We need a belt-driven cantilever linear axis for the range: the mount stays bolted to the machine, and an arm slides through it, out into a press or conveyor cell and back. We're a specialist maker selling through automation dealers, about 250 of these a year. Dealers want one stock version, sold bare, that takes the tool at either end and works lying flat or upright.

Stroke is 1,000 mm, with another 50 mm at each end before it touches a stop. It carries 50 kg at the tool and gives 2,500 N of thrust from no more than 90 N m at the input, friction included. I'd like 4 m/s, and 20 m/s² going straight up with the full load. It should repeat within 0.1 mm either way, and the tool shouldn't sag more than 2 mm at full reach. The stops must catch a slow overrun of 0.5 m/s with the motor off. Without motor, keep it under 50 kg so two people can lift it, and within 1,800 mm long, 280 wide and 165 high. It lives in dry halls from 0 to 50 °C, IP20, but workshop dust has to stay out of the guide, and greasing mustn't need dismantling.

The customer's gearbox has a 95 mm spigot, 3 mm high, four M8 on a 115 mm circle and a hub for a 32 mm bore. The machine side has two rows of M8, 100 mm apart, at 60, 100 and 140 mm either side of centre, with 12 mm sleeves at the outer four. Tools use four M8 on a 64 mm square, or five M6 with 9 mm sleeves in a cross of 20 mm pitch. Accessories need two size 8 nut slots along the arm, 40 mm apart. Aim for about €2,200 to build, and don't tie up money in tooling we can't earn back at this volume.

# The design

**What may move**

The hardest case is upright. At 20 m/s² against gravity, 2,500 N moves 2,500 / 29.8 = 84 kg. The tool takes 50, so everything that slides must stay under 34 kg. I estimate the arm at 27 kg. A motor on the arm would have to fit in the remaining 7 kg and would drag its cable along, so the drive sits in the fixed head. No cable of the axis flexes, and the tool's own cable chain can hang on the side slots.

The other case is the arm fully out and level. At the end of the reserve the tool face is 1,362 mm from the middle of the carriage. With its centre at the tool face, the load gives 50 x 9.81 x 1.362 = 668 N m and the arm's weight 146 N m, 814 N m together.

**Holding the load over a metre out**

One size 30 rail runs along the arm, with two ball blocks 236 mm apart in the carriage. The tilt puts 814 / 0.236 = 3.4 kN on a block and the weight adds 0.4 kN, against a dynamic rating of 47 kN. Blocks set end to end would shorten the axis, but at 120 mm apart their load nearly doubles, and their flexing shows about four times as large at the tool.

The arm is a hollow 110 x 118 mm extrusion in 6063-T6, 1,584 mm long. At 250 a year we use about 400 m of it, so I plan one die, which gives the rail bed, belt channel and nut slots in one go. A built-up beam would need those faces cut and joined piece by piece. The rail bed is 8.5 mm thick, with a rib below it that makes the M8 rail threads 17 mm long. The rail seat is extruded with 0.5 mm of stock, then milled in one set-up with its threads.

With the rail counted in, I estimate the weaker second moment at 5.5 million mm⁴. The load then bends the arm by 490 x 1,194³ / (3 x 70,000 x 5.5 million) = 0.7 mm. Its own weight and the bending between the blocks bring that to about 1 mm, before the blocks and the machine give.

**A belt with two ends**

A straight belt would touch a pulley at only a tooth or so. I lead it round the pulley in a loop between two smooth 88 mm idlers, and clamp both ends to the arm. The wrap is 180 degrees, so 13 teeth mesh. The idlers' faces stand 72 mm apart, just enough for the two legs of the loop.

The belt is S8M, 50 mm wide, with glass cords. The tooth count is boxed in. With 27 teeth the feed is 216 mm a turn, and full thrust takes 2,500 x 0.216 / 2π = 85.9 N m. With 28 it takes 89.1, which leaves almost nothing for friction. With 26 the groove floors would lie below the 60 mm journals, and the cutter would run into them.

I allow 2.2 kN of pretension, so the tight leg sees 4.7 kN. Both legs pull the pulley with 6.9 kN, and the lower of its two 6012 bearings takes 6.9 x 62 / 100 = 4.3 kN. That bends the hollow shaft to about 8 MPa. The lower bearing has a snap ring and locates the shaft; the upper one floats. A push-in plug closes the shaft's lower end and leaves 112 mm of the bore for the gearbox's hub. It levers out if the hub's screw has to be reached from below. Each idler sees 4.7 x √2 = 6.6 kN, shared by two 6206 bearings.

Each belt end lies with eight teeth in a milled clamp that grips two lips of the arm's channel. An M10 screw through the end plate sets the tension, then four M6 lock the clamp. At an estimated 33 kN of screw force, two faces at a friction of 0.15 hold 9.9 kN, twice the belt's pull.

**The fixed head**

Carriage and head plate are one piece of 6061-T6 plate, milled all over, so the blocks' seat and the housing's bore can be cut from below in one set-up. A separate head plate would add a joint in the thrust path. A casting would need a pattern, and its working faces would still be milled. The drive housing is milled from a block and hangs below the head plate, located by a collar and a dowel.

The pulley is turned from 303 stainless, because its ground seats stay bare. Axles, bushes, sleeves, spacer and flanges are turned free-cutting steel. The idlers are turned aluminium, drawn 0.06 mm tight on their bearings. At 60 °C they lose half of that, so the bearings have C4 play for the cold, when the squeeze grows to 0.07 mm. Whether the least C4 play, 0.023 mm, is enough has to be worked out; if not, the fit must be eased.

**Dust and stops**

Folded bellows need length at both ends. At a tenth of their open length, 110 mm each, they would take the axis from 1,624 to 1,844 mm, over the limit. I use a flat stainless strip, 0.15 mm thick, held on the guide channel by magnets. In the carriage, ramps lift it 17 mm over the ball blocks, and nylon deflectors lay it down again at felt wipers. Its bend radius is 57 mm, so the stress is 193,000 x 0.15 / (2 x 57) = 254 MPa, elastic for hard-rolled 301.

The ramps are also the stops. Their noses hang into the guide channel and meet two polyurethane buffers on each end plate. Two grease nipples in the carriage's side feed the blocks. Between them is an M5 port for sealing air, and on top a blind M6 thread, each closed with a set screw.

**Assembly and service**

Rail, blocks and clamp bodies go on the arm first, then the carriage. The head is laced on the bench: pulley, belt, then the idlers beside its two legs. It lifts under the head plate, and four M8 hold it from above. Clamps, end plates and tension follow, and the strip, cover, end caps and strip clamps come last. To change a belt, the gearbox and the belt clamps' outer plates come off and the head drops out the same way. All rotating bearings are sealed.

**Check against the brief**

- Stroke and reserve: met, 1,000 mm and 50 mm at each end.
- 50 kg at the tool: to be tested. With the load's centre at the tool face, a block carries 3.8 kN of its 47; a load that stands out further tilts the arm more.
- Thrust from 90 N m: to be tested. 4.1 N m is left for friction and I estimate 3.6, which is thin; if it measures more, the seals must drag less. The belt's maker must also confirm the 4.7 kN.
- 20 m/s² upright with 50 kg: to be tested, as it rests on the thrust. With the estimated arm mass it comes to 2,500 / 77 - 9.8 = 22.7 m/s², less a little for the pulley and idlers. The customer's motor needs a holding brake. That holds nothing once the belt breaks or the gearbox is off, so upright the machine must also have a brake or catch that holds the arm itself; the manual allows upright use only with one.
- 4 m/s: to be tested; the pulley turns at 1,111 rpm.
- Repeatability of 0.1 mm: to be tested.
- Sag of 2 mm: to be tested; about 1 mm comes from the arm alone. The steel rail also bows the aluminium arm in heat and cold, which must be added first.
- Overrun at 0.5 m/s: to be tested. Upright, the buffers must take 9.6 J of motion and 7.2 J of drop; I estimate 19 J for a pair. If the arm is let go at the stroke's end, the fall through the reserve adds 77 x 9.81 x 0.05 = 38 J, too much for them: the motor's brake must catch it first, or the buffers must grow. They won't stop a crash at full speed, 0.5 x 77 x 4² = 616 J plus any drop. Limit switches at the stroke's ends would trip too late: on the way down, full thrust needs 4² / (2 x 22.7) = 0.35 m to stop the arm, and the reserve is 0.05 m. The manual calls for a drive that monitors speed against position and brakes before the ends, and for a guard round the arm's path.
- Mass under 50 kg: met by estimate, to be confirmed by weighing one. My target is 42.8 kg, and the pieces as drawn come to about 46.2; the head should get lighter.
- Size: met, 1,624 x 259 x 149 mm of 1,800 x 280 x 165, grease nipples included.
- 0 to 50 °C: to be tested, chiefly the idlers' fit, hot and cold.
- IP20: to be tested. It must keep out a 12.5 mm ball, which the hollow shaft's 32 mm bore would let in from below; the plug's 38 mm head covers it. Dust: strip and wipers to be tested; a set screw closes the air port until air is connected. Two ways in are still open: the 1.5 mm gap under the carriage's sides needs a seal or that air, and the upper M8 tool threads, which reach the guide channel, need plugs when unused.
- Greasing: met, from the side with the arm anywhere.
- Machine, tool and slot interfaces: met, with M8 rows 100 mm apart at 60, 100 and 140 mm (12 mm seats at the last), slots 40 mm apart, and the tool pattern (M8 on 64 mm, M6 cross of 20 mm with 9 mm seats) on both ends.
- Gearbox interface: met for spigot (95 mm recess, 3.5 deep), screws (four M8 on 115 mm), bore (32 mm) and flange. The 140 mm round flange that is standard with a 115 mm circle needs 70 mm beside the gearbox's axis, and the carriage's raised side stands 70.5 mm from it. With the axis 8 mm further in, the axis would be 251 mm wide instead of 259, but only 62.5 mm would be left and the flange would not fit.
- Cost: not costed; quotes, the die's included, must be set against €2,200 before release. The single extrusion, the bought guide and the plate parts without casting tools serve it.

Two compromises remain. A tension screw sits in each tool face, so a large tool covers the one at its end, and the belt must then be tensioned from the other. And the rail must be ordered with its holes in a 0.4 mm position zone: with 0.3 in the arm's threads, that uses 0.7 of the 1 mm of play at each M8. The rail's supplier has to confirm it.

design.py (build123d, millimetres) builds the pieces and their assembly, and ends with product, the parts list, where each made piece names the folder of its shop programs. Its other words: bodies: what moves as one, the first standing still; joins: how the copies of a body hold; joints: a tree, each at 0 in the pose drawn; flexible: thin and springy; stops: copies that meet at the end of a range; couples: gears, screws, belts and cables; order: each copy with the way it comes from, and how far; show: about six seconds of the product at work; stands: false if it is held, hung or bolted down; mounted: what a wall, door or bench holds; bends: pressed aside as the other moves; in_place: wound, tied or threaded where it sits; carries: the load of its use; yearly: how many are made in a year; spec: the ratings, loads, sizes and flows of such a product; tools: tool points with their payload; tolerances: datums, sizes and fits that matter, by piece. Part 1 of 2:

FILE: design.py
"""Cantilever axis with toothed belt and ball guide, size 110, stroke 1000.

The head (carriage, drive housing, pulley, idlers) is bolted to the machine. The boom (profile,
rail, belt, strip, end plates) slides through it. X runs along the boom, Y toward the drive, Z up.
The boom runs 50 mm past each end of its stroke before it meets the buffers.
It is sold bare: motor, gearbox, brake, sensors and their cables belong to the machine.
"""

import math

from build123d import *


# ---------------------------------------------------------------- ratings and layout
STROKE, THRUST, INPUT_TORQUE, PAYLOAD = 1000, 2500, 90, 50
PROFILE_L, PROFILE_W, PROFILE_H = 1584, 110, 118
PLATE_T, PLATE_H, PLATE_R = 20, 135, 2
LENGTH = PROFILE_L + 2 * PLATE_T
HEAD_X = 580  # from the near tool face to the middle of the carriage
RESERVE = 50  # room to brake in, between each end of the working stroke and the buffers
TRAVEL = STROKE + 2 * RESERVE
HEAD_LEAST = (LENGTH - TRAVEL) / 2  # from a tool face to the middle of the carriage, as the buffers touch
SIDE = PROFILE_W / 2

# ---------------------------------------------------------------- fastener standards
# Screws are grade 8.8 and go in with medium threadlocker; the tension screws have a patch, so that they can be reset.
PITCH = {4: 0.7, 5: 0.8, 6: 1.0, 8: 1.25, 10: 1.5}
TAP_DRILL = {4: 3.3, 5: 4.2, 6: 5.0, 8: 6.8, 10: 8.5}
CLEARANCE = {4: 4.5, 5: 5.5, 6: 6.6, 8: 9.0, 10: 11.0}
COUNTERBORE = {4: 8.0, 6: 11.0, 8: 14.0, 10: 17.0}
CAP_HEAD = {4: (7, 3), 5: (8.5, 4), 6: (10, 5), 8: (13, 6), 10: (16, 8)}  # ISO 4762: head, key
DRILL_POINT, RUN_OUT = 140, 3  # degrees; pitches drilled beyond a blind thread
SEAT_LEAD, LEAD_IN, EDGE = 1, 0.5, 0.4

# ---------------------------------------------------------------- guide
RAIL_L, RAIL_H, RAIL_Z = 1490, 26, 76  # size 30 rail to DIN 645
RAIL_PITCH, RAIL_HOLES, RAIL_SINK, RAIL_THREAD = 80, 19, 12, 17
RAIL_XS = [(k - (RAIL_HOLES - 1) / 2) * RAIL_PITCH for k in range(RAIL_HOLES)]
# The rail is ordered with its holes in a position zone of 0.4; the profile's threads are cut in one set-up with the seat.
# Both zones take 0.7 of the 1 mm that an M8 has in the rail's holes, and fitting at 10 or 30 C takes 0.17 more.
RAIL_THREAD_ZONE = 0.3
RAIL_FLANK = [(13, 0), (14, 1), (14, 7), (9, 11), (9, 15), (14, 19), (14, 23), (11, 26)]
BLOCK_L, BLOCK_STEEL, BLOCK_W, BLOCK_H, BLOCK_GAP = 120, 93, 60, 42, 6
BLOCK_X, BLOCK_HOLES, BLOCK_THREAD = 118, (60, 40), 10
SHOULDER_T, SHOULDER_H, SHOULDER_PLAY = 3, 4, 0.1  # the blocks lie against the shoulder at -Y; the other one pilots them

# ---------------------------------------------------------------- end stops
# Two buffers on each end plate give 9.5 mm, and take 19 J at 4.6 kN: boom and payload at 0.7 m/s.
# Then the end cap meets the bumpers, and 3.5 mm further (40 J, 1 m/s) the end plate, with the ball blocks still on the rail.
BUFFER_FORCE = 8000  # N, the most that the buffers put on the ramp's nose
BUFFER_D, BUFFER_L, BUFFER_STUD, BUFFER_THREAD, BUFFER_Y, BUFFER_Z = 20, 30, 10, 12, 18, 104
BUMPER_Y, BUMPER_Z, BUMPER_D, BUMPER_H, BUMPER_STEM = 42, 130, 9, 3.5, (4, 5)

# ---------------------------------------------------------------- belt drive
BELT_PITCH, TEETH = 8, 27
FEED = BELT_PITCH * TEETH
BELT_Z = 61
BELT_W, BELT_T, TOOTH_H, CORD_OFFSET = 50, 5.3, 3.05, 0.69  # S8M section
TOOTH_FLANK = [(2.55, 0), (2.22, 1.25), (1.5, 2.5)]  # (half width, height)
PULLEY_Y, IDLER_X, IDLER_Y = 128, 80, 100  # a gearbox flange of 140 clears the carriage's raised side by 0.5
IDLER_D, IDLER_W, IDLER_BORE, IDLER_EDGE = 88, 54, 56, 1
IDLER_PRESS = 0.06  # the outer rings turn under load: tight up to 60 C; the bearings' C4 play takes it up in the cold
PITCH_R = FEED / math.tau
BELT_BACK = BELT_T - TOOTH_H - CORD_OFFSET  # from the cords to the smooth side
BELT_BACK_Y = IDLER_Y - IDLER_D / 2
BELT_LAND_Y = BELT_BACK_Y - BELT_T + TOOTH_H
SHAFT_D, SHAFT_BORE, SHAFT_PROUD, SHAFT_EDGE, SHAFT_PRESS = 60, 32, 2, 1, 0.02
PLUG_HEAD, PLUG_L, PLUG_WALL, PLUG_PRESS = (38, 3), 10, 2, 0.2  # closes the hollow shaft below
MAIN_BEARING = (SHAFT_D, 95, 18, 71, 84)  # 6012: bore, outside, width, inner and outer ring's shoulders
SNAP_RING = (101.6, 2.9, 5.3)  # on the lower 6012 NR, to ISO 464: outside, and its two sides from the bearing's face
IDLER_BEARING = (30, 62, 16, 40, 52)  # 6206
TEETH_W, S8M_WIDTH, S8M_DEPTH, S8M_FLANK_R, S8M_TIP_R = 52, 5.2, 2.83, 5.3, 0.75  # the S8M groove of ISO 13050
S8M_ROOT_R = 1.5  # a flat floor, and the ball mill's radius in its corners
FLANGE_D, FLANGE_T, FLANGE_BEVEL, HUB_D = 74, 3, (2.5, 0.6), 68
OPENING_D, AXLE_TIP, AXLE_SUNK, AXLE_EDGE = 36, 35, 10, 1
AXLE_HEAD, AXLE_PLAY, AXLE_LEAD, AXLE_SEAT, AXLE_THREAD = 36, 0.04, 2, 9, 17
IDLER_GAP, SLEEVE_D, SLEEVE_COLLAR, SLIP = 1, 38, (IDLER_BORE - 1, 6), 0.1
CLAMP_TEETH, CLAMP_FLOOR, CLAMP_H, CLAMP_SQUEEZE = 8, 35, 78, 0.3
CLAMP_L, CLAMP_BED = CLAMP_TEETH * BELT_PITCH, BELT_W + 1
CLAMP_SCREWS, CLAMP_SINK = (32, 60), 6.5
CLAMP_PLATE_H, CLAMP_PLATE_T, CLAMP_PLATE_R = 94, 15.5, 2
CLAMP_GROOVE, CLAMP_GROOVE_DEPTH, CLAMP_CORNER = 5, 3.4, 2.5
TENSION_Y, TENSION_SINK, TENSION_THREAD, TAKE_UP = 43, 11, 33, 9

# ---------------------------------------------------------------- profile
PROFILE_R = 2.5
SLOT_ZS, SLOT_W, SLOT_LIP, SLOT_INNER, SLOT_DEPTH = (35, 75), 8, 4.5, 20, 12  # for size 8 slot nuts
ENTRY_L, ENTRY_W, ENTRY_R, ENTRY_DEPTH = 19, 14, 3.5, SLOT_LIP + 1  # where the slot nuts go in
GUIDE_W, GUIDE_FLOOR, SEAT_W, SEAT_STOCK = 63, 80.5, 28.1, 0.5
SEAT_R = 1  # in the seat's corners, under the chamfers of the rail's foot
REBATE_W, REBATE_H = 67.6, SHOULDER_H + 1  # room for the carriage's shoulders
BELT_WAY_H, BELT_WAY_FLOOR, BELT_MOUTH, BELT_LIP = 79, 34.5, 68, 4  # the belt clamps grip its two lips
MAGNET_Y, MAGNET_W, MAGNET_T, MAGNET_GROOVE = 37.4, 3, 2, (3.4, 2.2)
CHAMBERS = [  # (y, z, corner radius); the rail's bed roofs the large one from wall to wall
    [(-38.5, 5, 2), (23.5, 5, 2), (23.5, 22, 4), (31, 29, 4), (31, 67.5, 2), (8, 67.5, 2),
     (8, 59, 2), (-8, 59, 2), (-8, 67.5, 2), (-18, 67.5, 4), (-30, 75, 4), (-40, 75, 3),
     (-40, 28, 4), (-46, 21.5, 2), (-51.5, 21.5, 1.5), (-51.5, 17, 1.5), (-38.5, 17, 2)],
    [(-40, 82, 2), (-35, 82, 2), (-35, 102, 2), (-51.5, 102, 2), (-51.5, 88.5, 2), (-46, 88.5, 2)],
    [(36, 104, 2), (51.5, 104, 2), (51.5, 112.5, 2), (36, 112.5, 2)],
]

# ---------------------------------------------------------------- end plates
PLATE_SCREWS, PLATE_SINK, PLATE_THREAD = [(-46, 109), (-46, 10), (24.5, 74.5), (31, 18)], 9, 22
DOWELS, DOWEL_D, DOWEL_L, DOWEL_HOLE = [(-47, 55), (46, 10)], 6, 16, 9
DOWEL_SLOT = 9  # the first dowel locates the plate; the second clocks it, in a slot that points at the first
DOWEL_LINE = math.degrees(math.atan2(DOWELS[1][1] - DOWELS[0][1], DOWELS[1][0] - DOWELS[0][0]))
SQUARE, SQUARE_Z = 64, 66
CROSS_PITCH, CROSS_Z, CROSS_SEAT, CROSS_THREAD = 20, 55, (9, 2.1), 12  # seats for 9 mm centring sleeves
CROSS = [(i * CROSS_PITCH, CROSS_Z + k * CROSS_PITCH) for i, k in ((0, 0), (1, 0), (0, 1), (-1, 0), (0, -1))]
WINDOW_W, WINDOW_H, WINDOW_DEPTH, WINDOW_R = 79.4, 7, 10.5, 1.6  # its sides centre the strip
WINDOW_RELIEF = (3.6, 2.5)  # in its lower corners
BAR_L, BAR_W, BAR_T, BAR_SCREW_Y = 75, 10, 5, 25

# ---------------------------------------------------------------- carriage; heights count from the top of the profile
CARRIAGE_L, CARRIAGE_W, CARRIAGE_H, CARRIAGE_GAP, CARRIAGE_EDGE = 440, 115, 31, 1.5, 1.2
WAY_W = 80
WEB_L, WEB_H, WEB_R, WEB_SINK = 320, 16, 6.5, 8.5
COVER_L, COVER_W, COVER_T, COVER_Z = CARRIAGE_L - 0.4, 83.4, 1.5, 28
GROOVE_W, GROOVE_H = 84, 1.8
HEAD_PLATE_L, HEAD_PLATE_Z, HEAD_PLATE_T, HEAD_REACH, HEAD_ARC, HEAD_CORNER = 356, 5, 15, 198, 400, 3
HEAD_ROOT_R = 8.5  # where the head plate leaves the carriage
HEAD_PLATE_TOP = HEAD_PLATE_Z + HEAD_PLATE_T
MOUNT_Y, MOUNT_XS, SLEEVE_X, SLEEVE_SEAT, MOUNT_THREAD = 50, (60, 100), 140, (12, 3), 18  # seats for 12 mm centring sleeves
MOTOR_PCD, RECESS_DEPTH, LIP_D, BEARING_SUNK, BEARING_PLAY = 115, 3.5, 89, 6, 0.5  # gearbox face to IEC 60072-1, size 115: spigot 95 x 3, four M8
HEAD_SCREWS = [(s * x, y) for s in (-1, 1) for x, y in ((80, 166), (132, 76))]
HEAD_SINK, HEAD_THREAD = 9, 16
COLLAR_D, COLLAR_PLAY = 100, 0.04  # the housing's collar centres it in the head plate
HEAD_DOWEL = (120, PULLEY_Y)  # and a dowel in a slot clocks it
BRACKET_HOLES = [(s * 163, y) for s in (-1, 1) for y in (91, 111)]
NIPPLE_X, NIPPLE_Z, PORT_X, PORT_THREAD = 124, 9, -13, 8
GREASE_D, GREASE_PAST, RING_SEAT, RING = 3, 2, (8.2, 1.2), (5, 1.5)
AIR_Y = -20  # where sealing air enters the guide channel
CAP_T, CAP_W, CAP_Z, CAP_TOP, CAP_R = 9, 110, 1, 30, 6
CAP_SCREW_Y, CAP_SCREW_Z, CAP_SINK, CAP_THREAD = 50, 20, 4.5, 13

# ---------------------------------------------------------------- cover strip and its way through the carriage
STRIP_W, STRIP_T = 79, 0.15
STRIP_LIFT, STRIP_RUN = 17, (CARRIAGE_L - WEB_L) / 2
STRIP_ANGLE = 2 * math.degrees(math.atan(STRIP_LIFT / STRIP_RUN))
STRIP_R = STRIP_RUN / 2 / math.sin(math.radians(STRIP_ANGLE))
RAMP_L, RAMP_W, RAMP_UNDER = 46, 60, 0.5
NOSE_X = HEAD_LEAST - PLATE_T - BUFFER_L - WEB_L / 2  # the face that meets the buffers
NOSE_BACK, NOSE_TOP, NOSE_Z, NOSE_R = 27, -1, -27, 8.5
FORK_W, FORK_Z, FORK_R = 31, RAIL_Z + RAIL_H + 1.5 - PROFILE_H, 6.5  # where the nose straddles the rail
RAMP_SCREW_Y, RAMP_SCREW_Z, RAMP_SLOT, RAMP_GRIP, RAMP_THREAD = 8, 10, 12, 6, 16
SHOE_L, SHOE_W, SHOE_TOP, SHOE_GAP = 24, 79, 27.5, 0.6
SHOE_SCREW_Y, SHOE_SCREW_Z, SHOE_GRIP, SHOE_HOLE, SHOE_PILOT = 25, 17, 7.5, (3.4, 6.5), (2.3, 7.1)
WIPER_W, WIPER_H, WIPER_T, WIPER_R, WIPER_SQUEEZE = 79, 7, 3, 2.5, 0.8

# ---------------------------------------------------------------- drive housing
HOUSING_L, HOUSING_FRONT = 290, 58
HOUSING_TOP = PROFILE_H + HEAD_PLATE_Z
ROOM_L, ROOM_H, ROOM_BACK, ROOM_R = 270, IDLER_W + 2 * IDLER_GAP, 145, 10.5
ROOM_FLOOR = BELT_Z - ROOM_H / 2
HOUSING_Z = BELT_Z - TEETH_W / 2 - FLANGE_T - MAIN_BEARING[2]
HOUSING_H = HOUSING_TOP - HOUSING_Z
BEARING_TOP = PROFILE_H + HEAD_PLATE_TOP - BEARING_SUNK
COLLAR_H = BEARING_TOP - HOUSING_TOP
SHAFT_L = BEARING_TOP - HOUSING_Z + 2 * SHAFT_PROUD
TEETH_Z = SHAFT_PROUD + MAIN_BEARING[2] + FLANGE_T
SPACER_L = BEARING_TOP - MAIN_BEARING[2] - (BELT_Z + TEETH_W / 2 + FLANGE_T)
BUSH_L = AXLE_SEAT + IDLER_GAP
AXLE_STEM = IDLER_W + BUSH_L - 0.5
AXLE_Z = BELT_Z + IDLER_W / 2 - AXLE_STEM
AXLE_L = PROFILE_H + HEAD_PLATE_TOP - AXLE_SUNK - AXLE_Z
AXLE_TIP_L = HEAD_PLATE_T - AXLE_SUNK + 1
AXLE_SINK = 18.2  # countersink for ISO 10642 M8
SLEEVE_L = IDLER_W - 2 * IDLER_BEARING[2]
RETAINER_D, RETAINER_BORE, RETAINER_T, RETAINER_PCD, RETAINER_THREAD = 124, 87, 3, 112, 11
SNAP_SEAT = (102.5, SNAP_RING[2])

ON_FLOOR = (Align.CENTER, Align.CENTER, Align.MIN)
HANGING = (Align.CENTER, Align.CENTER, Align.MAX)


# ================================================================ features
def outline(corners):
    """A face through corners (u, v) or (u, v, radius)."""
    with BuildSketch(mode=Mode.PRIVATE) as sketch:
        Polygon(*[c[:2] for c in corners], align=None)
        for u, v, *radius in corners:
            if radius and radius[0]:
                fillet(sketch.vertices().sort_by_distance((u, v, 0))[0], radius[0])
    return sketch.sketch


def drill_depth(size, thread):
    return thread + RUN_OUT * PITCH[size]


def point_length(d):
    return d / 2 / math.tan(math.radians(DRILL_POINT / 2))


class Bore(BasePartObject):
    """A stepped hole down from the workplane: steps (diameter, depth), a chamfer at the mouth, and perhaps the drill's point."""

    def __init__(self, *steps, lead=EDGE, point=False):
        side, top = [(0, 0), (steps[0][0] / 2 + lead, 0)] if lead else [(0, 0)], lead
        for d, depth in steps:
            side += [(d / 2, -top), (d / 2, -depth)]
            top = depth
        side.append((0, -top - point * point_length(steps[-1][0])))
        section = Face(Wire.make_polygon([(r, 0, z) for r, z in side]))
        super().__init__(Solid.revolve(section, 360, Axis.Z), mode=Mode.SUBTRACT)


class Tapped(Bore):
    """A metric thread, blind unless through; seat is a centring bore (diameter, depth) at its mouth."""

    def __init__(self, size, thread, through=False, seat=None, lead=EDGE):
        steps = [seat] * bool(seat) + [(size, thread)] + [(TAP_DRILL[size], drill_depth(size, thread))] * (not through)
        super().__init__(*steps, lead=lead, point=not through)


class Counterbored(Bore):
    """Room for an ISO 4762 screw."""

    def __init__(self, size, sink, depth, lead=EDGE):
        super().__init__((COUNTERBORE[size], sink), (CLEARANCE[size], depth), lead=lead)


def facing(direction, points):
    """Workplanes at the points, whose normal is the direction."""
    return Locations(*[Plane(point, z_dir=direction).location for point in points])


def grid(across, up, centre=(0, 0)):
    return [(centre[0] + i * across / 2, centre[1] + k * up / 2) for i, k in ((-1, -1), (1, -1), (1, 1), (-1, 1))]


def turned(side):
    """A body of revolution about Z from its half section (r, z)."""
    with BuildPart(mode=Mode.PRIVATE) as body:
        with BuildSketch(Plane.XZ):
            Polygon(*side, align=None)
        revolve(axis=Axis.Z)
    return body.part


def ring_side(bore, outside, length, edge=LEAD_IN):
    a, b = bore / 2, outside / 2
    return [(a + edge, 0), (b - edge, 0), (b, edge), (b, length - edge), (b - edge, length), (a + edge, length), (a, length - edge), (a, edge)]


PX, NX, PY, NY, PZ, NZ = (1, 0, 0), (-1, 0, 0), (0, 1, 0), (0, -1, 0), (0, 0, 1), (0, 0, -1)


# ================================================================ boom
def profile_corners(stock=0.0):
    """The section's outline (y, z, radius); as extruded, the rail seat has stock on its floor and flanks."""
    seat, guide, rebate, ledge = SEAT_W / 2 - stock, GUIDE_W / 2, REBATE_W / 2, PROFILE_H - REBATE_H
    near, far, bed = MAGNET_Y - MAGNET_GROOVE[0] / 2, MAGNET_Y + MAGNET_GROOVE[0] / 2, PROFILE_H - MAGNET_GROOVE[1]
    top = [(SIDE, PROFILE_H, PROFILE_R), (far, PROFILE_H, 0), (far, bed, 0), (near, bed, 0), (near, PROFILE_H, 0),
           (rebate, PROFILE_H, 0.5), (rebate, ledge, 0.5), (guide, ledge, 0.5), (guide, GUIDE_FLOOR, 1), (seat, GUIDE_FLOOR, 0), (seat, RAIL_Z + stock, SEAT_R)]
    lip = [(SIDE, BELT_MOUTH / 2, 0.5), (SIDE - BELT_LIP, BELT_MOUTH / 2, 0.5), (SIDE - BELT_LIP, BELT_WAY_H / 2, 0.5), (BELT_WAY_FLOOR, BELT_WAY_H / 2, 3)]
    belt_way = [(y, BELT_Z - up, r) for y, up, r in lip] + [(y, BELT_Z + up, r) for y, up, r in reversed(lip)]
    flank = [(0, SLOT_W / 2, 0.5), (SLOT_LIP, SLOT_W / 2, 0.5), (SLOT_LIP, SLOT_INNER / 2, 0.5), (SLOT_LIP + 3, SLOT_INNER / 2, 0.5), (SLOT_DEPTH, SLOT_INNER / 2 - 4.5, 1)]
    slot = flank + [(deep, -up, r) for deep, up, r in reversed(flank)]
    slots = [(deep - SIDE, z + up, r) for z in reversed(SLOT_ZS) for deep, up, r in slot]
    return [(-SIDE, 0, PROFILE_R), (SIDE, 0, PROFILE_R), *belt_way, *top, *[(-y, z, r) for y, z, r in reversed(top)], *slots]


def make_profile():
    with BuildPart() as profile:
        with BuildSketch(Plane.YZ):
            add(outline(profile_corners()))
            for chamber in CHAMBERS:
                add(outline(chamber), mode=Mode.SUBTRACT)
        extrude(amount=PROFILE_L / 2, both=True)
        with Locations(*[(x, 0, RAIL_Z) for x in RAIL_XS]):
            Tapped(8, RAIL_THREAD, through=True)
        for end in (-1, 1):
            with facing((end, 0, 0), [(end * PROFILE_L / 2, y, z) for y, z in PLATE_SCREWS]):
                Tapped(8, PLATE_THREAD)
            with facing((end, 0, 0), [(end * PROFILE_L / 2, y, z) for y, z in DOWELS]):
                Bore((DOWEL_D, DOWEL_HOLE), point=True)
        with BuildSketch(Plane.XZ.offset(SIDE)):
            with Locations(*[(PROFILE_L / 2, z) for z in SLOT_ZS]):
                RectangleRounded(2 * ENTRY_L, ENTRY_W, ENTRY_R)
        extrude(amount=-ENTRY_DEPTH, mode=Mode.SUBTRACT)
    return profile.part


def window_corners():
    """The strip's window (y, z, radius); the reliefs let its sides reach down past the strip's edges."""
    side, foot = WINDOW_W / 2, PROFILE_H - WINDOW_RELIEF[1]
    inner = side - WINDOW_RELIEF[0]
    half = [(inner, PROFILE_H, 0.5), (inner, foot, WINDOW_R), (side, foot, WINDOW_R), (side, PROFILE_H + WINDOW_H, WINDOW_R)]
    return half + [(-y, z, r) for y, z, r in reversed(half)]


def make_end_plate():
    """The near plate: its tool face is x = 0, and the profile butts against x = PLATE_T."""
    with BuildPart() as plate:
        with BuildSketch(Plane.YZ):
            RectangleRounded(PROFILE_W, PLATE_H, PLATE_R, align=(Align.CENTER, Align.MIN))
        extrude(amount=PLATE_T)
        chamfer(plate.edges().filter_by(Plane.YZ), EDGE)
        with facing(NX, [(0, y, z) for y, z in PLATE_SCREWS]):
            Counterbored(8, PLATE_SINK, PLATE_T)
        with facing(NX, [(0, TENSION_Y, BELT_Z)]):
            Counterbored(10, TENSION_SINK, PLATE_T)
        with facing(NX, [(0, y, z) for y, z in grid(SQUARE, SQUARE, (0, SQUARE_Z))]):
            Tapped(8, PLATE_T, through=True)
        with facing(NX, [(0, y, z) for y, z in CROSS]):
            Tapped(6, CROSS_THREAD, seat=CROSS_SEAT)
        with BuildSketch(Plane.YZ.offset(PLATE_T)):
            add(outline(window_corners()))
        extrude(amount=-WINDOW_DEPTH, mode=Mode.SUBTRACT)
        chamfer(plate.edges(Select.LAST).filter_by(Plane.YZ).group_by(Axis.X)[-1], LEAD_IN)
        with facing(PX, [(PLATE_T, s * BUFFER_Y, BUFFER_Z) for s in (-1, 1)]):
            Tapped(6, BUFFER_THREAD)
        with facing(PX, [(PLATE_T, *DOWELS[0])]):
            Bore((DOWEL_D, DOWEL_HOLE), point=True)
        with BuildSketch(Plane.YZ.offset(PLATE_T)):
            with Locations(DOWELS[1]):
                SlotOverall(DOWEL_SLOT, DOWEL_D, rotation=DOWEL_LINE)
        extrude(amount=-DOWEL_HOLE, mode=Mode.SUBTRACT)
        chamfer(plate.edges(Select.LAST).filter_by(Plane.YZ).group_by(Axis.X)[-1], EDGE)
        with facing(PX, [(PLATE_T, s * BUMPER_Y, BUMPER_Z) for s in (-1, 1)]):
            Bore((BUMPER_STEM[0], BUMPER_STEM[1] + 1), point=True)
        with Locations(*[(PLATE_T - BAR_W / 2, s * BAR_SCREW_Y, PLATE_H) for s in (-1, 1)]):
            Tapped(5, PLATE_H - PROFILE_H - WINDOW_H, through=True)
    return plate.part


def make_far_end_plate():
    with BuildPart() as plate:
        add(mirror(make_end_plate(), Plane.YZ, mode=Mode.PRIVATE))
    return plate.part


# Body and plate close on the profile's lips, with the belt squeezed between them. A quarter turn slack, the clamp slides
# and the tension screw draws it; tightened, it is fast to the profile, which then takes the thrust and its moment.
CLAMP_WING, CLAMP_LAND = SIDE - BELT_LIP, BELT_LAND_Y + CLAMP_SQUEEZE
CLAMP_GROOVES = [(k + 0.5) * BELT_PITCH for k in range(CLAMP_TEETH)]
CLAMP_HOLES = grid(*CLAMP_SCREWS, (CLAMP_L / 2, 0))


def make_clamp_body():
    """Slides under the lips of the belt channel; the tension screw enters at x = 0, and z = 0 is the middle of the belt."""
    along = (Align.MIN, Align.MIN, Align.CENTER)
    with BuildPart() as body:
        with Locations((0, CLAMP_FLOOR, 0)):
            Box(CLAMP_L, CLAMP_WING - CLAMP_FLOOR, CLAMP_H, align=along)
        chamfer(body.edges().filter_by(Axis.X).group_by(Axis.Y)[0], CLAMP_CORNER)
        chamfer(body.edges().filter_by(Axis.X).group_by(Axis.Y)[-1], LEAD_IN)
        with Locations((0, CLAMP_WING, 0)):
            Box(CLAMP_L, CLAMP_LAND - CLAMP_WING, CLAMP_BED, align=along)
        with BuildPart(mode=Mode.PRIVATE) as groove:
            with BuildSketch(Plane.XZ.offset(-CLAMP_LAND)):
                SlotCenterToCenter(CLAMP_BED, CLAMP_GROOVE, rotation=90)
            extrude(amount=CLAMP_GROOVE_DEPTH)
            fillet(groove.edges().group_by(Axis.Y)[0], CLAMP_GROOVE / 2 - 0.01)
        with Locations(*[(x, 0, 0) for x in CLAMP_GROOVES]):
            add(groove.part, mode=Mode.SUBTRACT)
        with facing(PY, [(x, CLAMP_WING, z) for x, z in CLAMP_HOLES]):
            Tapped(6, CLAMP_WING - CLAMP_FLOOR, through=True)
        with facing(NX, [(0, TENSION_Y, 0)]):
            Tapped(10, TENSION_THREAD)
    return body.part


def make_clamp_plate():
    """Lies on the profile's side, with the belt's back in its bed; x and z as on the clamp body."""
    with BuildPart() as plate:
        with BuildSketch(Plane.XZ.offset(-SIDE)):
            with Locations((CLAMP_L / 2, 0)):
                RectangleRounded(CLAMP_L, CLAMP_PLATE_H, CLAMP_PLATE_R)
        extrude(amount=-CLAMP_PLATE_T)
        chamfer(plate.edges().filter_by(Plane.XZ), EDGE)
        with Locations((0, SIDE, 0)):
            Box(CLAMP_L, BELT_BACK_Y - SIDE, CLAMP_BED, align=(Align.MIN, Align.MIN, Align.CENTER), mode=Mode.SUBTRACT)
        with facing(PY, [(x, SIDE + CLAMP_PLATE_T, z) for x, z in CLAMP_HOLES]):
            Counterbored(6, CLAMP_SINK, CLAMP_PLATE_T)
    return plate.part


def make_strip_bar():
    with BuildPart() as bar:
        Box(BAR_W, BAR_L, BAR_T, align=ON_FLOOR)
    return bar.part


STRIP_ENDS = (PLATE_T - BAR_W - HEAD_X, LENGTH - PLATE_T + BAR_W - HEAD_X)


def make_strip():
    """Flat when free; drawn as it lies, lifted over the carriage's web at x = 0. The lifted part stays with the carriage."""
    with BuildPart() as strip:
        with BuildSketch(Plane.XZ):
            with BuildLine():
                for up in (0, STRIP_T):
                    Line((-WEB_L / 2, STRIP_LIFT + up), (WEB_L / 2, STRIP_LIFT + up))
                    for s, end in zip((-1, 1), STRIP_ENDS):
                        crest = JernArc((s * WEB_L / 2, STRIP_LIFT + up), (s, 0), STRIP_R + up, -s * STRIP_ANGLE)
                        trough = JernArc(crest @ 1, crest % 1, STRIP_R - up, s * STRIP_ANGLE)
                        Line(trough @ 1, (end, up))
                for end in STRIP_ENDS:
                    Line((end, 0), (end, STRIP_T))
            make_face()
        extrude(amount=STRIP_W / 2, both=True)
    return strip.part


# The belt's cords run from the top of the pulley round it, across, round an idler and along the profile.
BEND_R = IDLER_D / 2 + BELT_BACK
CENTRES = math.hypot(IDLER_X, PULLEY_Y - IDLER_Y)
WRAP = math.atan2(IDLER_X, IDLER_Y - PULLEY_Y) - math.acos((PITCH_R + BEND_R) / CENTRES)  # each side, in radians
ON_PULLEY = PITCH_R * WRAP
TO_IDLER = ON_PULLEY + math.sqrt(CENTRES**2 - (PITCH_R + BEND_R) ** 2)
OFF_IDLER = TO_IDLER + BEND_R * WRAP


def on_belt(run, depth):
    """The point that lies run along the cords from the top of the pulley, and depth from them toward the teeth."""
    side, run = math.copysign(1, run), abs(run)
    if run <= TO_IDLER:
        turn, free, r = min(run / PITCH_R, WRAP), max(run - ON_PULLEY, 0), PITCH_R - depth
        return side * (r * math.sin(turn) + free * math.cos(turn)), PULLEY_Y + r * math.cos(turn) - free * math.sin(turn)
    turn, free, r = max(OFF_IDLER - run, 0) / BEND_R, max(run - OFF_IDLER, 0), BEND_R + depth
    return side * (IDLER_X - r * math.sin(turn) + free), IDLER_Y - r * math.cos(turn)


# The belt is cut between two teeth, where that leaves each clamp some take-up.
BELT_TEETH = [round((OFF_IDLER - IDLER_X + room - PLATE_T - TAKE_UP) / BELT_PITCH - 0.5) for room in (HEAD_X, LENGTH - HEAD_X)]
BELT_ENDS = (-(BELT_TEETH[0] + 0.5) * BELT_PITCH, (BELT_TEETH[1] + 0.5) * BELT_PITCH)
CLAMP_XS = [HEAD_X + on_belt(run, 0)[0] for run in BELT_ENDS]


def laid_belt():
    """One open length, from clamp to clamp."""

    def across(run, half, up):
        """Half a tooth's width, counted along the cords: on the pulley the lands bend and the teeth keep their size."""
        return half * PITCH_R / (PITCH_R - CORD_OFFSET - up) if abs(run) < ON_PULLEY else half

    def stretch(a, b, depth):
        start, middle, end = (Vector(on_belt(run, depth)) for run in (a, (a + b) / 2, b))
        return Line(start, end) if ((start + end) / 2 - middle).length < 1e-3 else ThreePointArc(start, middle, end)

    with BuildPart() as belt:
        with BuildSketch():
            with BuildLine(mode=Mode.PRIVATE) as back:
                turns = [BELT_ENDS[0], -OFF_IDLER, -TO_IDLER, -ON_PULLEY, ON_PULLEY, TO_IDLER, OFF_IDLER, BELT_ENDS[1]]
                for a, b in zip(turns, turns[1:]):
                    stretch(a, b, -BELT_BACK)
                for run in BELT_ENDS:
                    Line(on_belt(run, -BELT_BACK), on_belt(run, CORD_OFFSET))
            edges, last = back.edges(), BELT_ENDS[0]
            for k in range(-BELT_TEETH[0], BELT_TEETH[1] + 1):
                run = k * BELT_PITCH
                root = across(run, *TOOTH_FLANK[0])
                flanks = [[on_belt(run + s * across(run, half, up), CORD_OFFSET + up) for half, up in TOOTH_FLANK] for s in (-1, 1)]
                with BuildLine(mode=Mode.PRIVATE) as tooth:
                    stretch(last, run - root, CORD_OFFSET)
                    for flank in flanks:
                        ThreePointArc(*flank)
                    ThreePointArc(flanks[0][-1], on_belt(run, CORD_OFFSET + TOOTH_H), flanks[1][-1])
                edges, last = edges + tooth.edges(), run + root
            make_face(edges + [Edge.make_line(on_belt(last, CORD_OFFSET), on_belt(BELT_ENDS[1], CORD_OFFSET))])
        extrude(amount=BELT_W / 2, both=True)
    return belt.part


def make_belt_loop():
    """What lies in the head at any moment."""
    with BuildPart() as loop:
        add(laid_belt())
        split(bisect_by=Plane.XZ.offset(-BELT_BACK_Y), keep=Keep.BOTTOM)
    return loop.part


def make_belt():
    """What lies along the profile."""
    with BuildPart() as run:
        add(laid_belt())
        with Locations((0, BELT_LAND_Y - TOOTH_H, 0)):
            Box(2 * IDLER_X, HEAD_REACH, BELT_W, align=(Align.CENTER, Align.MIN, Align.CENTER), mode=Mode.SUBTRACT)
        with Locations((0, BELT_LAND_Y, 0)):
            Box(2 * IDLER_X, BELT_T - TOOTH_H, BELT_W, align=(Align.CENTER, Align.MIN, Align.CENTER))
    return run.part


# ================================================================ head
def head_outline(length, front):
    """Plan of head plate and housing: straight front and ends, and one curve behind."""
    with BuildSketch(mode=Mode.PRIVATE) as plan:
        with Locations((0, HEAD_REACH - HEAD_ARC)):
            Circle(HEAD_ARC)
        with Locations((0, front)):
            Rectangle(length, HEAD_REACH, align=(Align.CENTER, Align.MIN), mode=Mode.INTERSECT)
        fillet(plan.vertices().group_by(Axis.Y)[-1], HEAD_CORNER)
    return plan.sketch


BLOCK_SCREWS = [hole for s in (-1, 1) for hole in grid(*BLOCK_HOLES, (s * BLOCK_X, 0))]
MOUNT_HOLES = [hole for x in MOUNT_XS for hole in grid(2 * x, 2 * MOUNT_Y)]
SLEEVE_HOLES = grid(2 * SLEEVE_X, 2 * MOUNT_Y)
MOTOR_HOLES = grid(MOTOR_PCD / math.sqrt(2), MOTOR_PCD / math.sqrt(2), (0, PULLEY_Y))
IDLERS = [(s * IDLER_X, IDLER_Y) for s in (-1, 1)]
SEAT_TOP = BEARING_TOP + BEARING_PLAY - PROFILE_H


def carriage_plan():
    with BuildSketch(mode=Mode.PRIVATE) as plan:
        Rectangle(CARRIAGE_L, CARRIAGE_W)
        add(head_outline(HEAD_PLATE_L, 0))
        fillet([plan.vertices().sort_by_distance((s * HEAD_PLATE_L / 2, CARRIAGE_W / 2, 0))[0] for s in (-1, 1)], HEAD_ROOT_R)
    return plan.sketch


SEAT_SIDES = (-BLOCK_W / 2, BLOCK_W / 2 + SHOULDER_PLAY)


def make_carriage():
    """Carriage and head plate in one; z = 0 lies on the ball blocks."""
    with BuildPart() as carriage:
        with Locations((0, 0, CARRIAGE_GAP)):
            Box(CARRIAGE_L, CARRIAGE_W, CARRIAGE_H - CARRIAGE_GAP, align=ON_FLOOR)
        chamfer(carriage.edges().filter_by(Axis.X).group_by(Axis.Z)[-1], CARRIAGE_EDGE)
        with BuildSketch(Plane.XY.offset(HEAD_PLATE_Z)):
            add(carriage_plan())
        extrude(amount=HEAD_PLATE_T)

        # the ball blocks' seat, between two shoulders
        with Locations((0, 0, -SHOULDER_H)):
            Box(WEB_L, BLOCK_W + 2 * SHOULDER_T, SHOULDER_H + CARRIAGE_GAP, align=ON_FLOOR)
        with Locations((0, SEAT_SIDES[0], 0)):
            Box(WEB_L, BLOCK_W + SHOULDER_PLAY, SHOULDER_H, align=(Align.CENTER, Align.MIN, Align.MAX), mode=Mode.SUBTRACT)
        chamfer(carriage.edges().filter_by(Axis.X).group_by(Axis.Z)[0].sort_by(Axis.Y)[1:3], LEAD_IN)

        # the strip's way: over the web, down through a window at each end, and under the cover's grooves
        with Locations((0, 0, WEB_H)):
            Box(CARRIAGE_L, WAY_W, CARRIAGE_H, align=ON_FLOOR, mode=Mode.SUBTRACT)
        with BuildSketch():
            with GridLocations(CARRIAGE_L, 0, 2, 1):
                RectangleRounded(CARRIAGE_L - WEB_L, WAY_W, WEB_R)
        extrude(amount=WEB_H, mode=Mode.SUBTRACT)
        with Locations((0, 0, COVER_Z)):
            Box(CARRIAGE_L, GROOVE_W, GROOVE_H, align=ON_FLOOR, mode=Mode.SUBTRACT)

        # ball blocks and the machine's mounting face
        with Locations(*[(x, y, WEB_H) for x, y in BLOCK_SCREWS]):
            Counterbored(8, WEB_SINK, WEB_H)
        with Locations(*[(x, y, CARRIAGE_H) for x, y in MOUNT_HOLES]):
            Tapped(8, MOUNT_THREAD, lead=LEAD_IN)
        with Locations(*[(x, y, CARRIAGE_H) for x, y in SLEEVE_HOLES]):
            Tapped(8, MOUNT_THREAD, seat=SLEEVE_SEAT)

        # drive face
        with Locations((0, PULLEY_Y, HEAD_PLATE_TOP)):
            Bore((MAIN_BEARING[1], RECESS_DEPTH), (LIP_D, HEAD_PLATE_T), lead=LEAD_IN)
        with facing(NZ, [(0, PULLEY_Y, HEAD_PLATE_Z)]):
            Bore((COLLAR_D, SEAT_TOP - HEAD_PLATE_Z), lead=LEAD_IN)
        with BuildSketch(Plane.XY.offset(HEAD_PLATE_Z)):
            with Locations(HEAD_DOWEL):
                SlotOverall(DOWEL_SLOT, DOWEL_D)
        extrude(amount=DOWEL_HOLE, mode=Mode.SUBTRACT)
        chamfer(carriage.edges(Select.LAST).filter_by(Plane.XY).group_by(Axis.Z)[0], EDGE)
        with Locations(*[(x, y, HEAD_PLATE_TOP) for x, y in IDLERS]):
            Bore((OPENING_D, HEAD_PLATE_T))
        with facing(NZ, [(x, y, HEAD_PLATE_Z) for x, y in IDLERS]):
            Bore((OPENING_D, 1), lead=LEAD_IN)
        with Locations(*[(x, y, HEAD_PLATE_TOP) for x, y in HEAD_SCREWS]):
            Counterbored(8, HEAD_SINK, HEAD_PLATE_T, lead=SEAT_LEAD)
        with Locations(*[(x, y, HEAD_PLATE_TOP) for x, y in MOTOR_HOLES]):
            Tapped(8, HEAD_PLATE_T, through=True)
        with Locations(*[(x, y, HEAD_PLATE_TOP) for x, y in BRACKET_HOLES]):
            Tapped(6, HEAD_PLATE_T, through=True)

        with facing(NY, [(s * NIPPLE_X, -CARRIAGE_W / 2, NIPPLE_Z) for s in (-1, 1)]):
            Bore((6, PORT_THREAD), (TAP_DRILL[6], CARRIAGE_W / 2 + GREASE_PAST), point=True)
        with facing(NZ, [(s * NIPPLE_X, 0, 0) for s in (-1, 1)]):
            Bore(RING_SEAT, (GREASE_D, NIPPLE_Z), lead=0)
        with facing(NY, [(PORT_X, -CARRIAGE_W / 2, NIPPLE_Z)]):
            Bore((5, PORT_THREAD), (TAP_DRILL[5], CARRIAGE_W / 2 + AIR_Y + GREASE_PAST), point=True)
        with facing(NZ, [(PORT_X, AIR_Y, 0)]):
            Bore((GREASE_D, NIPPLE_Z), lead=0)
        with Locations((PORT_X, MOUNT_Y, CARRIAGE_H)):
            Tapped(6, PORT_THREAD)

        # end caps and ramps
        for end in (-1, 1):
            with facing((end, 0, 0), [(end * CARRIAGE_L / 2, s * CAP_SCREW_Y, CAP_SCREW_Z) for s in (-1, 1)]):
                Tapped(4, CAP_THREAD)
            with facing((end, 0, 0), [(end * WEB_L / 2, s * RAMP_SCREW_Y, RAMP_SCREW_Z) for s in (-1, 1)]):
                Tapped(6, RAMP_THREAD)
    return carriage.part


def cover_plan():
    with BuildSketch(mode=Mode.PRIVATE) as plan:
        RectangleRounded(COVER_L, COVER_W, 1)
    return plan.sketch


def make_cover():
    with BuildPart() as cover:
        extrude(cover_plan(), amount=COVER_T)
    return cover.part


def make_end_cap():
    """x = 0 lies on the carriage's end."""
    with BuildPart() as cap:
        with BuildSketch(Plane.YZ):
            with Locations((0, CAP_Z)):
                Rectangle(CAP_W, CAP_TOP - CAP_Z, align=(Align.CENTER, Align.MIN))
        extrude(amount=CAP_T)
        fillet(cap.edges().filter_by(Axis.Y).group_by(Axis.X)[-1].sort_by(Axis.Z)[-1], CAP_R)
        with facing(PX, [(CAP_T, s * CAP_SCREW_Y, CAP_SCREW_Z) for s in (-1, 1)]):
            Counterbored(4, CAP_SINK, CAP_T, lead=0)
        with facing(NX, [(0, s * SHOE_SCREW_Y, SHOE_SCREW_Z) for s in (-1, 1)]):
            Bore(SHOE_PILOT, lead=0, point=True)
        with BuildSketch(Plane.YZ):
            RectangleRounded(WIPER_W, 2 * (STRIP_T + WIPER_H), WIPER_R)
        extrude(amount=WIPER_T, mode=Mode.SUBTRACT)
    return cap.part


def wiper_plan():
    with BuildSketch(mode=Mode.PRIVATE) as plan:
        Rectangle(WIPER_W, WIPER_H + WIPER_SQUEEZE, align=(Align.CENTER, Align.MIN))
        fillet(plan.vertices().group_by(Axis.Y)[-1], WIPER_R)
    return plan.sketch


def make_wiper():
    with BuildPart() as wiper:
        extrude(wiper_plan(), amount=WIPER_T)
    return wiper.part


def ramp_side():
    """x = 0 lies on the web's end. The top lifts the strip, and the nose hangs into the guide channel to meet the buffers."""
    with BuildSketch(mode=Mode.PRIVATE) as side:
        with BuildLine():
            crest = JernArc((0, STRIP_LIFT), (1, 0), STRIP_R, -STRIP_ANGLE)
            Polyline(crest @ 1, (RAMP_L, NOSE_TOP), (NOSE_X, NOSE_TOP), (NOSE_X, NOSE_Z), (NOSE_BACK, NOSE_Z), (NOSE_BACK, RAMP_UNDER), (0, RAMP_UNDER), crest @ 0)
        make_face()
        fillet([side.vertices().sort_by_distance(corner)[0] for corner in ((NOSE_BACK, RAMP_UNDER, 0), (RAMP_L, NOSE_TOP, 0))], NOSE_R)
    return side.sketch


def make_ramp():
    with BuildPart() as ramp:
        with BuildSketch(Plane.XZ):
            add(ramp_side())
        extrude(amount=RAMP_W / 2, both=True)
        with BuildSketch(Plane.YZ.offset(RAMP_GRIP)):
            with Locations(*[(s * RAMP_SCREW_Y, RAMP_SCREW_Z + STRIP_LIFT / 2) for s in (-1, 1)]):
                SlotCenterToCenter(STRIP_LIFT, RAMP_SLOT, rotation=90)
            with Locations((0, NOSE_Z)):
                RectangleRounded(FORK_W, 2 * (FORK_Z - NOSE_Z), FORK_R)
        extrude(amount=NOSE_X, mode=Mode.SUBTRACT)
        with facing(PX, [(RAMP_GRIP, s * RAMP_SCREW_Y, RAMP_SCREW_Z) for s in (-1, 1)]):
            Bore((CLEARANCE[6], RAMP_GRIP), lead=0)
    return ramp.part


def deflector_side():
    """x = 0 lies on the end cap. The underside lays the strip back onto the profile."""
    with BuildSketch(mode=Mode.PRIVATE) as side:
        with Locations((0, STRIP_R)):
            Circle(STRIP_R - SHOE_GAP)
        Rectangle(SHOE_L, SHOE_TOP, align=(Align.MAX, Align.MIN), mode=Mode.INTERSECT)
        fillet(side.vertices().group_by(Axis.X)[0], 2)
    return side.sketch


def make_deflector():
    with BuildPart() as shoe:
        with BuildSketch(Plane.XZ):
            add(deflector_side())
        extrude(amount=SHOE_W / 2, both=True)
        with facing(NX, [(-SHOE_L, s * SHOE_SCREW_Y, SHOE_SCREW_Z) for s in (-1, 1)]):
            Bore((SHOE_HOLE[1], SHOE_L - SHOE_GRIP), (SHOE_HOLE[0], SHOE_L), lead=0)
    return shoe.part


RETAINER_HOLES = grid(RETAINER_PCD / math.sqrt(2), RETAINER_PCD / math.sqrt(2))


def make_housing():
    """z = 0 is its underside. One bore seats both of the pulley's bearings, the upper one in the collar. The belt's room opens toward the profile."""
    with BuildPart() as housing:
        with BuildSketch():
            add(head_outline(HOUSING_L, HOUSING_FRONT))
        extrude(amount=HOUSING_H)
        chamfer(housing.edges().filter_by(Plane.XY), EDGE)
        with Locations((0, PULLEY_Y, HOUSING_H)):
            Cylinder((COLLAR_D - COLLAR_PLAY) / 2, COLLAR_H, align=ON_FLOOR)
        chamfer(housing.edges().group_by(Axis.Z)[-1], LEAD_IN)
        with BuildSketch(Plane.XZ.offset(-HOUSING_FRONT)):
            with Locations((0, BELT_Z - HOUSING_Z)):
                RectangleRounded(ROOM_L, ROOM_H, ROOM_R)
        extrude(amount=HOUSING_FRONT - ROOM_BACK, mode=Mode.SUBTRACT)
        with Locations((0, PULLEY_Y, HOUSING_H + COLLAR_H)):
            Bore((MAIN_BEARING[1], HOUSING_H + COLLAR_H))
        with facing(NZ, [(0, PULLEY_Y, 0)]):
            Bore(SNAP_SEAT)
        with facing(NZ, [(0, PULLEY_Y, SNAP_SEAT[1])]):
            Bore((MAIN_BEARING[1], 2 * SEAT_LEAD), lead=SEAT_LEAD)
        with Locations(*[(x, y, HOUSING_H) for x, y in IDLERS]):
            Bore((AXLE_HEAD, HOUSING_TOP - ROOM_FLOOR + AXLE_SEAT), lead=LEAD_IN)
        with Locations(*[(x, y, HOUSING_H) for x, y in HEAD_SCREWS]):
            Tapped(8, HEAD_THREAD)
        with Locations((*HEAD_DOWEL, HOUSING_H)):
            Bore((DOWEL_D, DOWEL_HOLE), point=True)
        with facing(NZ, [(x, y, 0) for x, y in IDLERS]):
            Bore((CLEARANCE[8], ROOM_FLOOR - HOUSING_Z), lead=(AXLE_SINK - CLEARANCE[8]) / 2)
        with facing(NZ, [(x, PULLEY_Y + y, 0) for x, y in RETAINER_HOLES]):
            Tapped(5, RETAINER_THREAD)
    return housing.part


def make_retainer():
    """Holds the lower bearing up against its snap ring, which locates the shaft both ways."""
    with BuildPart() as ring:
        with BuildSketch():
            Circle(RETAINER_D / 2)
            Circle(RETAINER_BORE / 2, mode=Mode.SUBTRACT)
            with Locations(*RETAINER_HOLES):
                Circle(CLEARANCE[5] / 2, mode=Mode.SUBTRACT)
        extrude(amount=RETAINER_T)
    return ring.part


TIP_R = PITCH_R - CORD_OFFSET
ROOT_R = TIP_R - S8M_DEPTH


def toothed_section():
    """A groove is centred on +x. Its flanks are arcs about points on the pitch line, and the belt's tooth seats on its floor."""
    with BuildSketch(mode=Mode.PRIVATE) as groove:
        with Locations((ROOT_R, 0)):
            Rectangle(PITCH_R - ROOT_R, BELT_PITCH, align=(Align.MIN, Align.CENTER))
        for s in (-1, 1):
            with Locations((PITCH_R, s * (S8M_FLANK_R - S8M_WIDTH / 2))):
                Circle(S8M_FLANK_R, mode=Mode.INTERSECT)
        fillet(groove.vertices().group_by(Axis.X)[0], S8M_ROOT_R)
    with BuildSketch(mode=Mode.PRIVATE) as section:
        Circle(TIP_R)
        with PolarLocations(0, TEETH):
            add(groove.sketch, mode=Mode.SUBTRACT)
        fillet(section.vertices().filter_by(lambda v: math.isclose(math.hypot(v.X, v.Y), TIP_R)), S8M_TIP_R)
    return section.sketch


def make_pulley():
    """Hollow shaft and pulley in one; the gearbox's expanding hub grips the bore."""
    with BuildPart() as pulley:
        add(turned(ring_side(SHAFT_BORE, SHAFT_D + SHAFT_PRESS, SHAFT_L, SHAFT_EDGE)))
        with BuildSketch(Plane.XY.offset(TEETH_Z)):
            add(toothed_section())
            Circle(SHAFT_BORE / 2, mode=Mode.SUBTRACT)
        extrude(amount=TEETH_W)
    return pulley.part


def make_flange():
    """z = 0 faces the belt, which the bevel leads in."""
    bore, rim = (SHAFT_D + SLIP) / 2, FLANGE_D / 2
    with BuildPart() as flange:
        add(turned([(bore + LEAD_IN, 0), (rim - FLANGE_BEVEL[0], 0), (rim, FLANGE_BEVEL[1]), (rim, FLANGE_T), (bore, FLANGE_T), (bore, LEAD_IN)]))
    return flange.part


def make_pulley_spacer():
    with BuildPart() as spacer:
        add(turned(ring_side(SHAFT_D + SLIP, HUB_D, SPACER_L)))
    return spacer.part


def make_idler():
    with BuildPart() as idler:
        Cylinder(IDLER_D / 2, IDLER_W, align=ON_FLOOR)
        chamfer(idler.edges().filter_by(GeomType.CIRCLE), IDLER_EDGE)
        for z, way in ((0, NZ), (IDLER_W, PZ)):
            with facing(way, [(0, 0, z)]):
                Bore((IDLER_BEARING[1] - IDLER_PRESS, IDLER_BEARING[2]), (IDLER_BORE, IDLER_W / 2), lead=LEAD_IN)
    return idler.part


def make_idler_sleeve():
    """Spaces the inner rings; its collar keeps it in the middle of the idler until the axle is in."""
    with BuildPart() as sleeve:
        add(turned(ring_side(IDLER_BEARING[0] + SLIP, SLEEVE_D, SLEEVE_L)))
        with Locations((0, 0, SLEEVE_L / 2)):
            Cylinder(SLEEVE_COLLAR[0] / 2, SLEEVE_COLLAR[1])
            Hole((IDLER_BEARING[0] + SLIP) / 2)
    return sleeve.part

def make_idler_bush():
    """Stands in the room's floor, seats the axle's stem, and bears the lower inner ring."""
    with BuildPart() as bush:
        add(turned(ring_side(IDLER_BEARING[0], AXLE_HEAD - AXLE_PLAY, BUSH_L)))
    return bush.part


def make_axle():
    """Its head clamps the inner rings; its tip, by which it is gripped, stands clear in the head plate's opening."""
    with BuildPart() as axle:
        Cylinder((IDLER_BEARING[0] - AXLE_PLAY) / 2, AXLE_STEM, align=ON_FLOOR)
        with Locations((0, 0, AXLE_STEM)):
            Cylinder((AXLE_HEAD - AXLE_PLAY) / 2, AXLE_L - AXLE_STEM - AXLE_TIP_L, align=ON_FLOOR)
        with Locations((0, 0, AXLE_L)):
            Cylinder(AXLE_TIP / 2, AXLE_TIP_L, align=HANGING)
        chamfer(axle.edges().group_by(Axis.Z)[0], AXLE_LEAD)
        chamfer(axle.edges().group_by(Axis.Z)[-1], AXLE_EDGE)
        with facing(NZ, [(0, 0, 0)]):
            Tapped(8, AXLE_THREAD, lead=0)
    return axle.part


# ================================================================ bought parts
def rail_section(play=0.0):
    flank = [(y + play, z + play * (z == RAIL_H)) for y, z in RAIL_FLANK]
    return outline(flank + [(-y, z) for y, z in reversed(flank)])


def make_rail():
    with BuildPart() as rail:
        with BuildSketch(Plane.YZ):
            add(rail_section())
        extrude(amount=RAIL_L / 2, both=True)
        with Locations(*[(x, 0, RAIL_H) for x in RAIL_XS]):
            Counterbored(8, RAIL_SINK, RAIL_H, lead=0)
    return rail.part


def make_ball_block():
    """A steel body between two return caps with their end seals; z = 0 is the rail's foot."""
    with BuildPart() as block:
        with Locations((0, 0, BLOCK_GAP)):
            Box(BLOCK_STEEL, BLOCK_W, BLOCK_H - BLOCK_GAP, align=ON_FLOOR)
            Box(BLOCK_L - 5, BLOCK_W - 1, BLOCK_H - BLOCK_GAP - 1, align=ON_FLOOR)
            Box(BLOCK_L, BLOCK_W - 4, BLOCK_H - BLOCK_GAP - 3, align=ON_FLOOR)
        with BuildSketch(Plane.YZ):
            add(rail_section(0.05))
        extrude(amount=BLOCK_L / 2, both=True, mode=Mode.SUBTRACT)
        with Locations(*[(x, y, BLOCK_H) for x, y in grid(*BLOCK_HOLES)]):
            Bore((8, BLOCK_THREAD), lead=0)
        with Locations((NIPPLE_X - BLOCK_X, 0, BLOCK_H)):
            Bore((GREASE_D, BLOCK_H - RAIL_H), lead=0)
    return block.part


def make_inner_ring(bearing):
    bore, _, width, shoulder, _ = bearing
    with BuildPart() as ring:
        add(turned(ring_side(bore, shoulder, width)))
    return ring.part


def make_outer_ring(bearing):
    """With the room of balls and cage; the seals lie on both sides of it"""
    _, outside, width, inner, outer = bearing
    with BuildPart() as ring:
        add(turned(ring_side(outer, outside, width)))
        with Locations((0, 0, 1.5)):
            Cylinder(outer / 2, width - 3, align=ON_FLOOR)
            Cylinder(inner / 2 + 0.05, width - 3, align=ON_FLOOR, mode=Mode.SUBTRACT)
    return ring.part


def make_locating_ring():
    """The lower bearing's outer ring, with the snap ring in its groove."""
    outside, start, end = SNAP_RING
    with BuildPart() as ring:
        add(make_outer_ring(MAIN_BEARING))
        with BuildSketch(Plane.XY.offset(start)):
            Circle(outside / 2)
            Circle(MAIN_BEARING[1] / 2, mode=Mode.SUBTRACT)
        extrude(amount=end - start)
    return ring.part


def make_seal(bearing):
    with BuildPart() as seal:
        Cylinder(bearing[4] / 2, 1, align=ON_FLOOR)
        Hole(bearing[3] / 2 + 0.05)
    return seal.part


def make_magnet():
    with BuildPart() as magnet:
        Box(PROFILE_L - 2, MAGNET_W, MAGNET_T, align=ON_FLOOR)
    return magnet.part


def make_buffer():
    with BuildPart() as buffer:
        Cylinder(BUFFER_D / 2, BUFFER_L, align=ON_FLOOR)
        fillet(buffer.edges().group_by(Axis.Z)[-1], 1)
        Cylinder(3, BUFFER_STUD, align=HANGING)
    return buffer.part


def make_bumper():
    with BuildPart() as bumper:
        Cylinder(BUMPER_D / 2, BUMPER_H, align=ON_FLOOR)
        fillet(bumper.edges().group_by(Axis.Z)[-1], 3)
        Cylinder(1.1 * BUMPER_STEM[0] / 2, BUMPER_STEM[1], align=HANGING)
    return bumper.part


def make_shaft_plug():
    """z = 0 lies on the shaft's lower end; the stem's ribs grip the bore."""
    with BuildPart() as plug:
        Cylinder(PLUG_HEAD[0] / 2, PLUG_HEAD[1], align=HANGING)
        Cylinder((SHAFT_BORE + PLUG_PRESS) / 2, PLUG_L, align=ON_FLOOR)
        Cylinder(SHAFT_BORE / 2 - PLUG_WALL, PLUG_L, align=ON_FLOOR, mode=Mode.SUBTRACT)
    return plug.part


def make_nipple():
    """Funnel type, DIN 3405 A M6."""
    with BuildPart() as nipple:
        with BuildSketch():
            RegularPolygon(3.5, 6, major_radius=False)
        extrude(amount=3)
        Cylinder(3, 6, align=HANGING)
        with Locations((0, 0, 3)):
            Bore((1.5, 9), lead=1.75)
    return nipple.part


def make_o_ring():
    with BuildPart() as ring:
        Torus((RING[0] + RING[1]) / 2, RING[1] / 2)
    return ring.part


def key_socket(top, key, depth):
    with BuildPart(mode=Mode.PRIVATE) as socket:
        with BuildSketch(Plane.XY.offset(top)):
            RegularPolygon(key / 2, 6, major_radius=False)
        extrude(amount=-depth)
    return socket.part


def make_cap_screw(size, length):
    head, key = CAP_HEAD[size]
    with BuildPart() as screw:
        Cylinder(head / 2, size, align=ON_FLOOR)
        Cylinder(size / 2, length, align=HANGING)
        chamfer(screw.edges().group_by(Axis.Z)[0] + screw.edges().group_by(Axis.Z)[-1], size / 14)
        add(key_socket(size, key, 0.55 * size), mode=Mode.SUBTRACT)
    return screw.part


def make_countersunk_screw():
    with BuildPart() as screw:
        add(turned([(0, 0), (8.96, 0), (4, -4.96), (4, -24.2), (3.2, -25), (0, -25)]))
        add(key_socket(0, 5, 3.5), mode=Mode.SUBTRACT)
    return screw.part


def make_set_screw(size, length):
    with BuildPart() as screw:
        Cylinder(size / 2, length, align=HANGING)
        chamfer(screw.edges().group_by(Axis.Z)[0], 0.6)
        add(key_socket(0, size / 2, 0.39 * length), mode=Mode.SUBTRACT)
    return screw.part


def make_tapping_screw():
    with BuildPart() as screw:
        add(turned([(0, 2.3), (2, 2.3), (2.8, 1.4), (2.8, 0), (1.5, 0), (1.5, -13.6), (1.1, -14), (0, -14)]))
        add(key_socket(2.3, 2.5, 1.3), mode=Mode.SUBTRACT)
    return screw.part


def make_dowel():
    with BuildPart() as dowel:
        Cylinder(DOWEL_D / 2, DOWEL_L, align=ON_FLOOR)
        chamfer(dowel.edges().filter_by(GeomType.CIRCLE), 0.6)
    return dowel.part


# ================================================================ assembly
def toward(direction, x, y, z):
    """A place whose own +z points along the direction."""
    return Plane((x, y, z), z_dir=direction).location


HEAD = Location((HEAD_X, 0, PROFILE_H))
ENDS = ((-1, 0), (1, LENGTH))  # each end of the boom: outward sense, tool face
HEAD_ENDS = [HEAD * Rotation(0, 0, turn) for turn in (180, 0)]
CLAMPS = [Location((x, 0, BELT_Z), (0, turn, 0)) for x, turn in zip(CLAMP_XS, (0, 180))]
PULLEY = Location((HEAD_X, PULLEY_Y, 0))
IDLER_PLACES = [Location((HEAD_X + x, y, 0)) for x, y in IDLERS]
MAIN_ZS = (HOUSING_Z, BEARING_TOP - MAIN_BEARING[2])
IDLER_ZS = (BELT_Z - IDLER_W / 2, BELT_Z + IDLER_W / 2 - IDLER_BEARING[2])

if __name__ == "__main__":
    m8x30, m8x20, m8x16, m10x40 = make_cap_screw(8, 30), make_cap_screw(8, 20), make_cap_screw(8, 16), make_cap_screw(10, 40)
    m6x25, m6x20, m5x12, m4x16 = make_cap_screw(6, 25), make_cap_screw(6, 20), make_cap_screw(5, 12), make_cap_screw(4, 16)
    set_screw, sunk_screw, tapping_screw, dowel = make_set_screw(5, 10), make_countersunk_screw(), make_tapping_screw(), make_dowel()
    magnet, buffer, bumper, bar = make_magnet(), make_buffer(), make_bumper(), make_strip_bar()
    clamp_body, clamp_plate, block, nipple, o_ring = make_clamp_body(), make_clamp_plate(), make_ball_block(), make_nipple(), make_o_ring()
    cap, wiper, ramp, deflector, flange = make_end_cap(), make_wiper(), make_ramp(), make_deflector(), make_flange()
    idler, sleeve, axle, bush = make_idler(), make_idler_sleeve(), make_axle(), make_idler_bush()
    main_inner, main_seal = make_inner_ring(MAIN_BEARING), make_seal(MAIN_BEARING)
    idler_inner, idler_outer, idler_seal = make_inner_ring(IDLER_BEARING), make_outer_ring(IDLER_BEARING), make_seal(IDLER_BEARING)

    assembly = Compound(children=[
        Location((HEAD_X, 0, BELT_Z)) * make_belt(),  # Belt-1
        Location((HEAD_X, 0, BELT_Z)) * make_belt_loop(),  # Belt loop-1
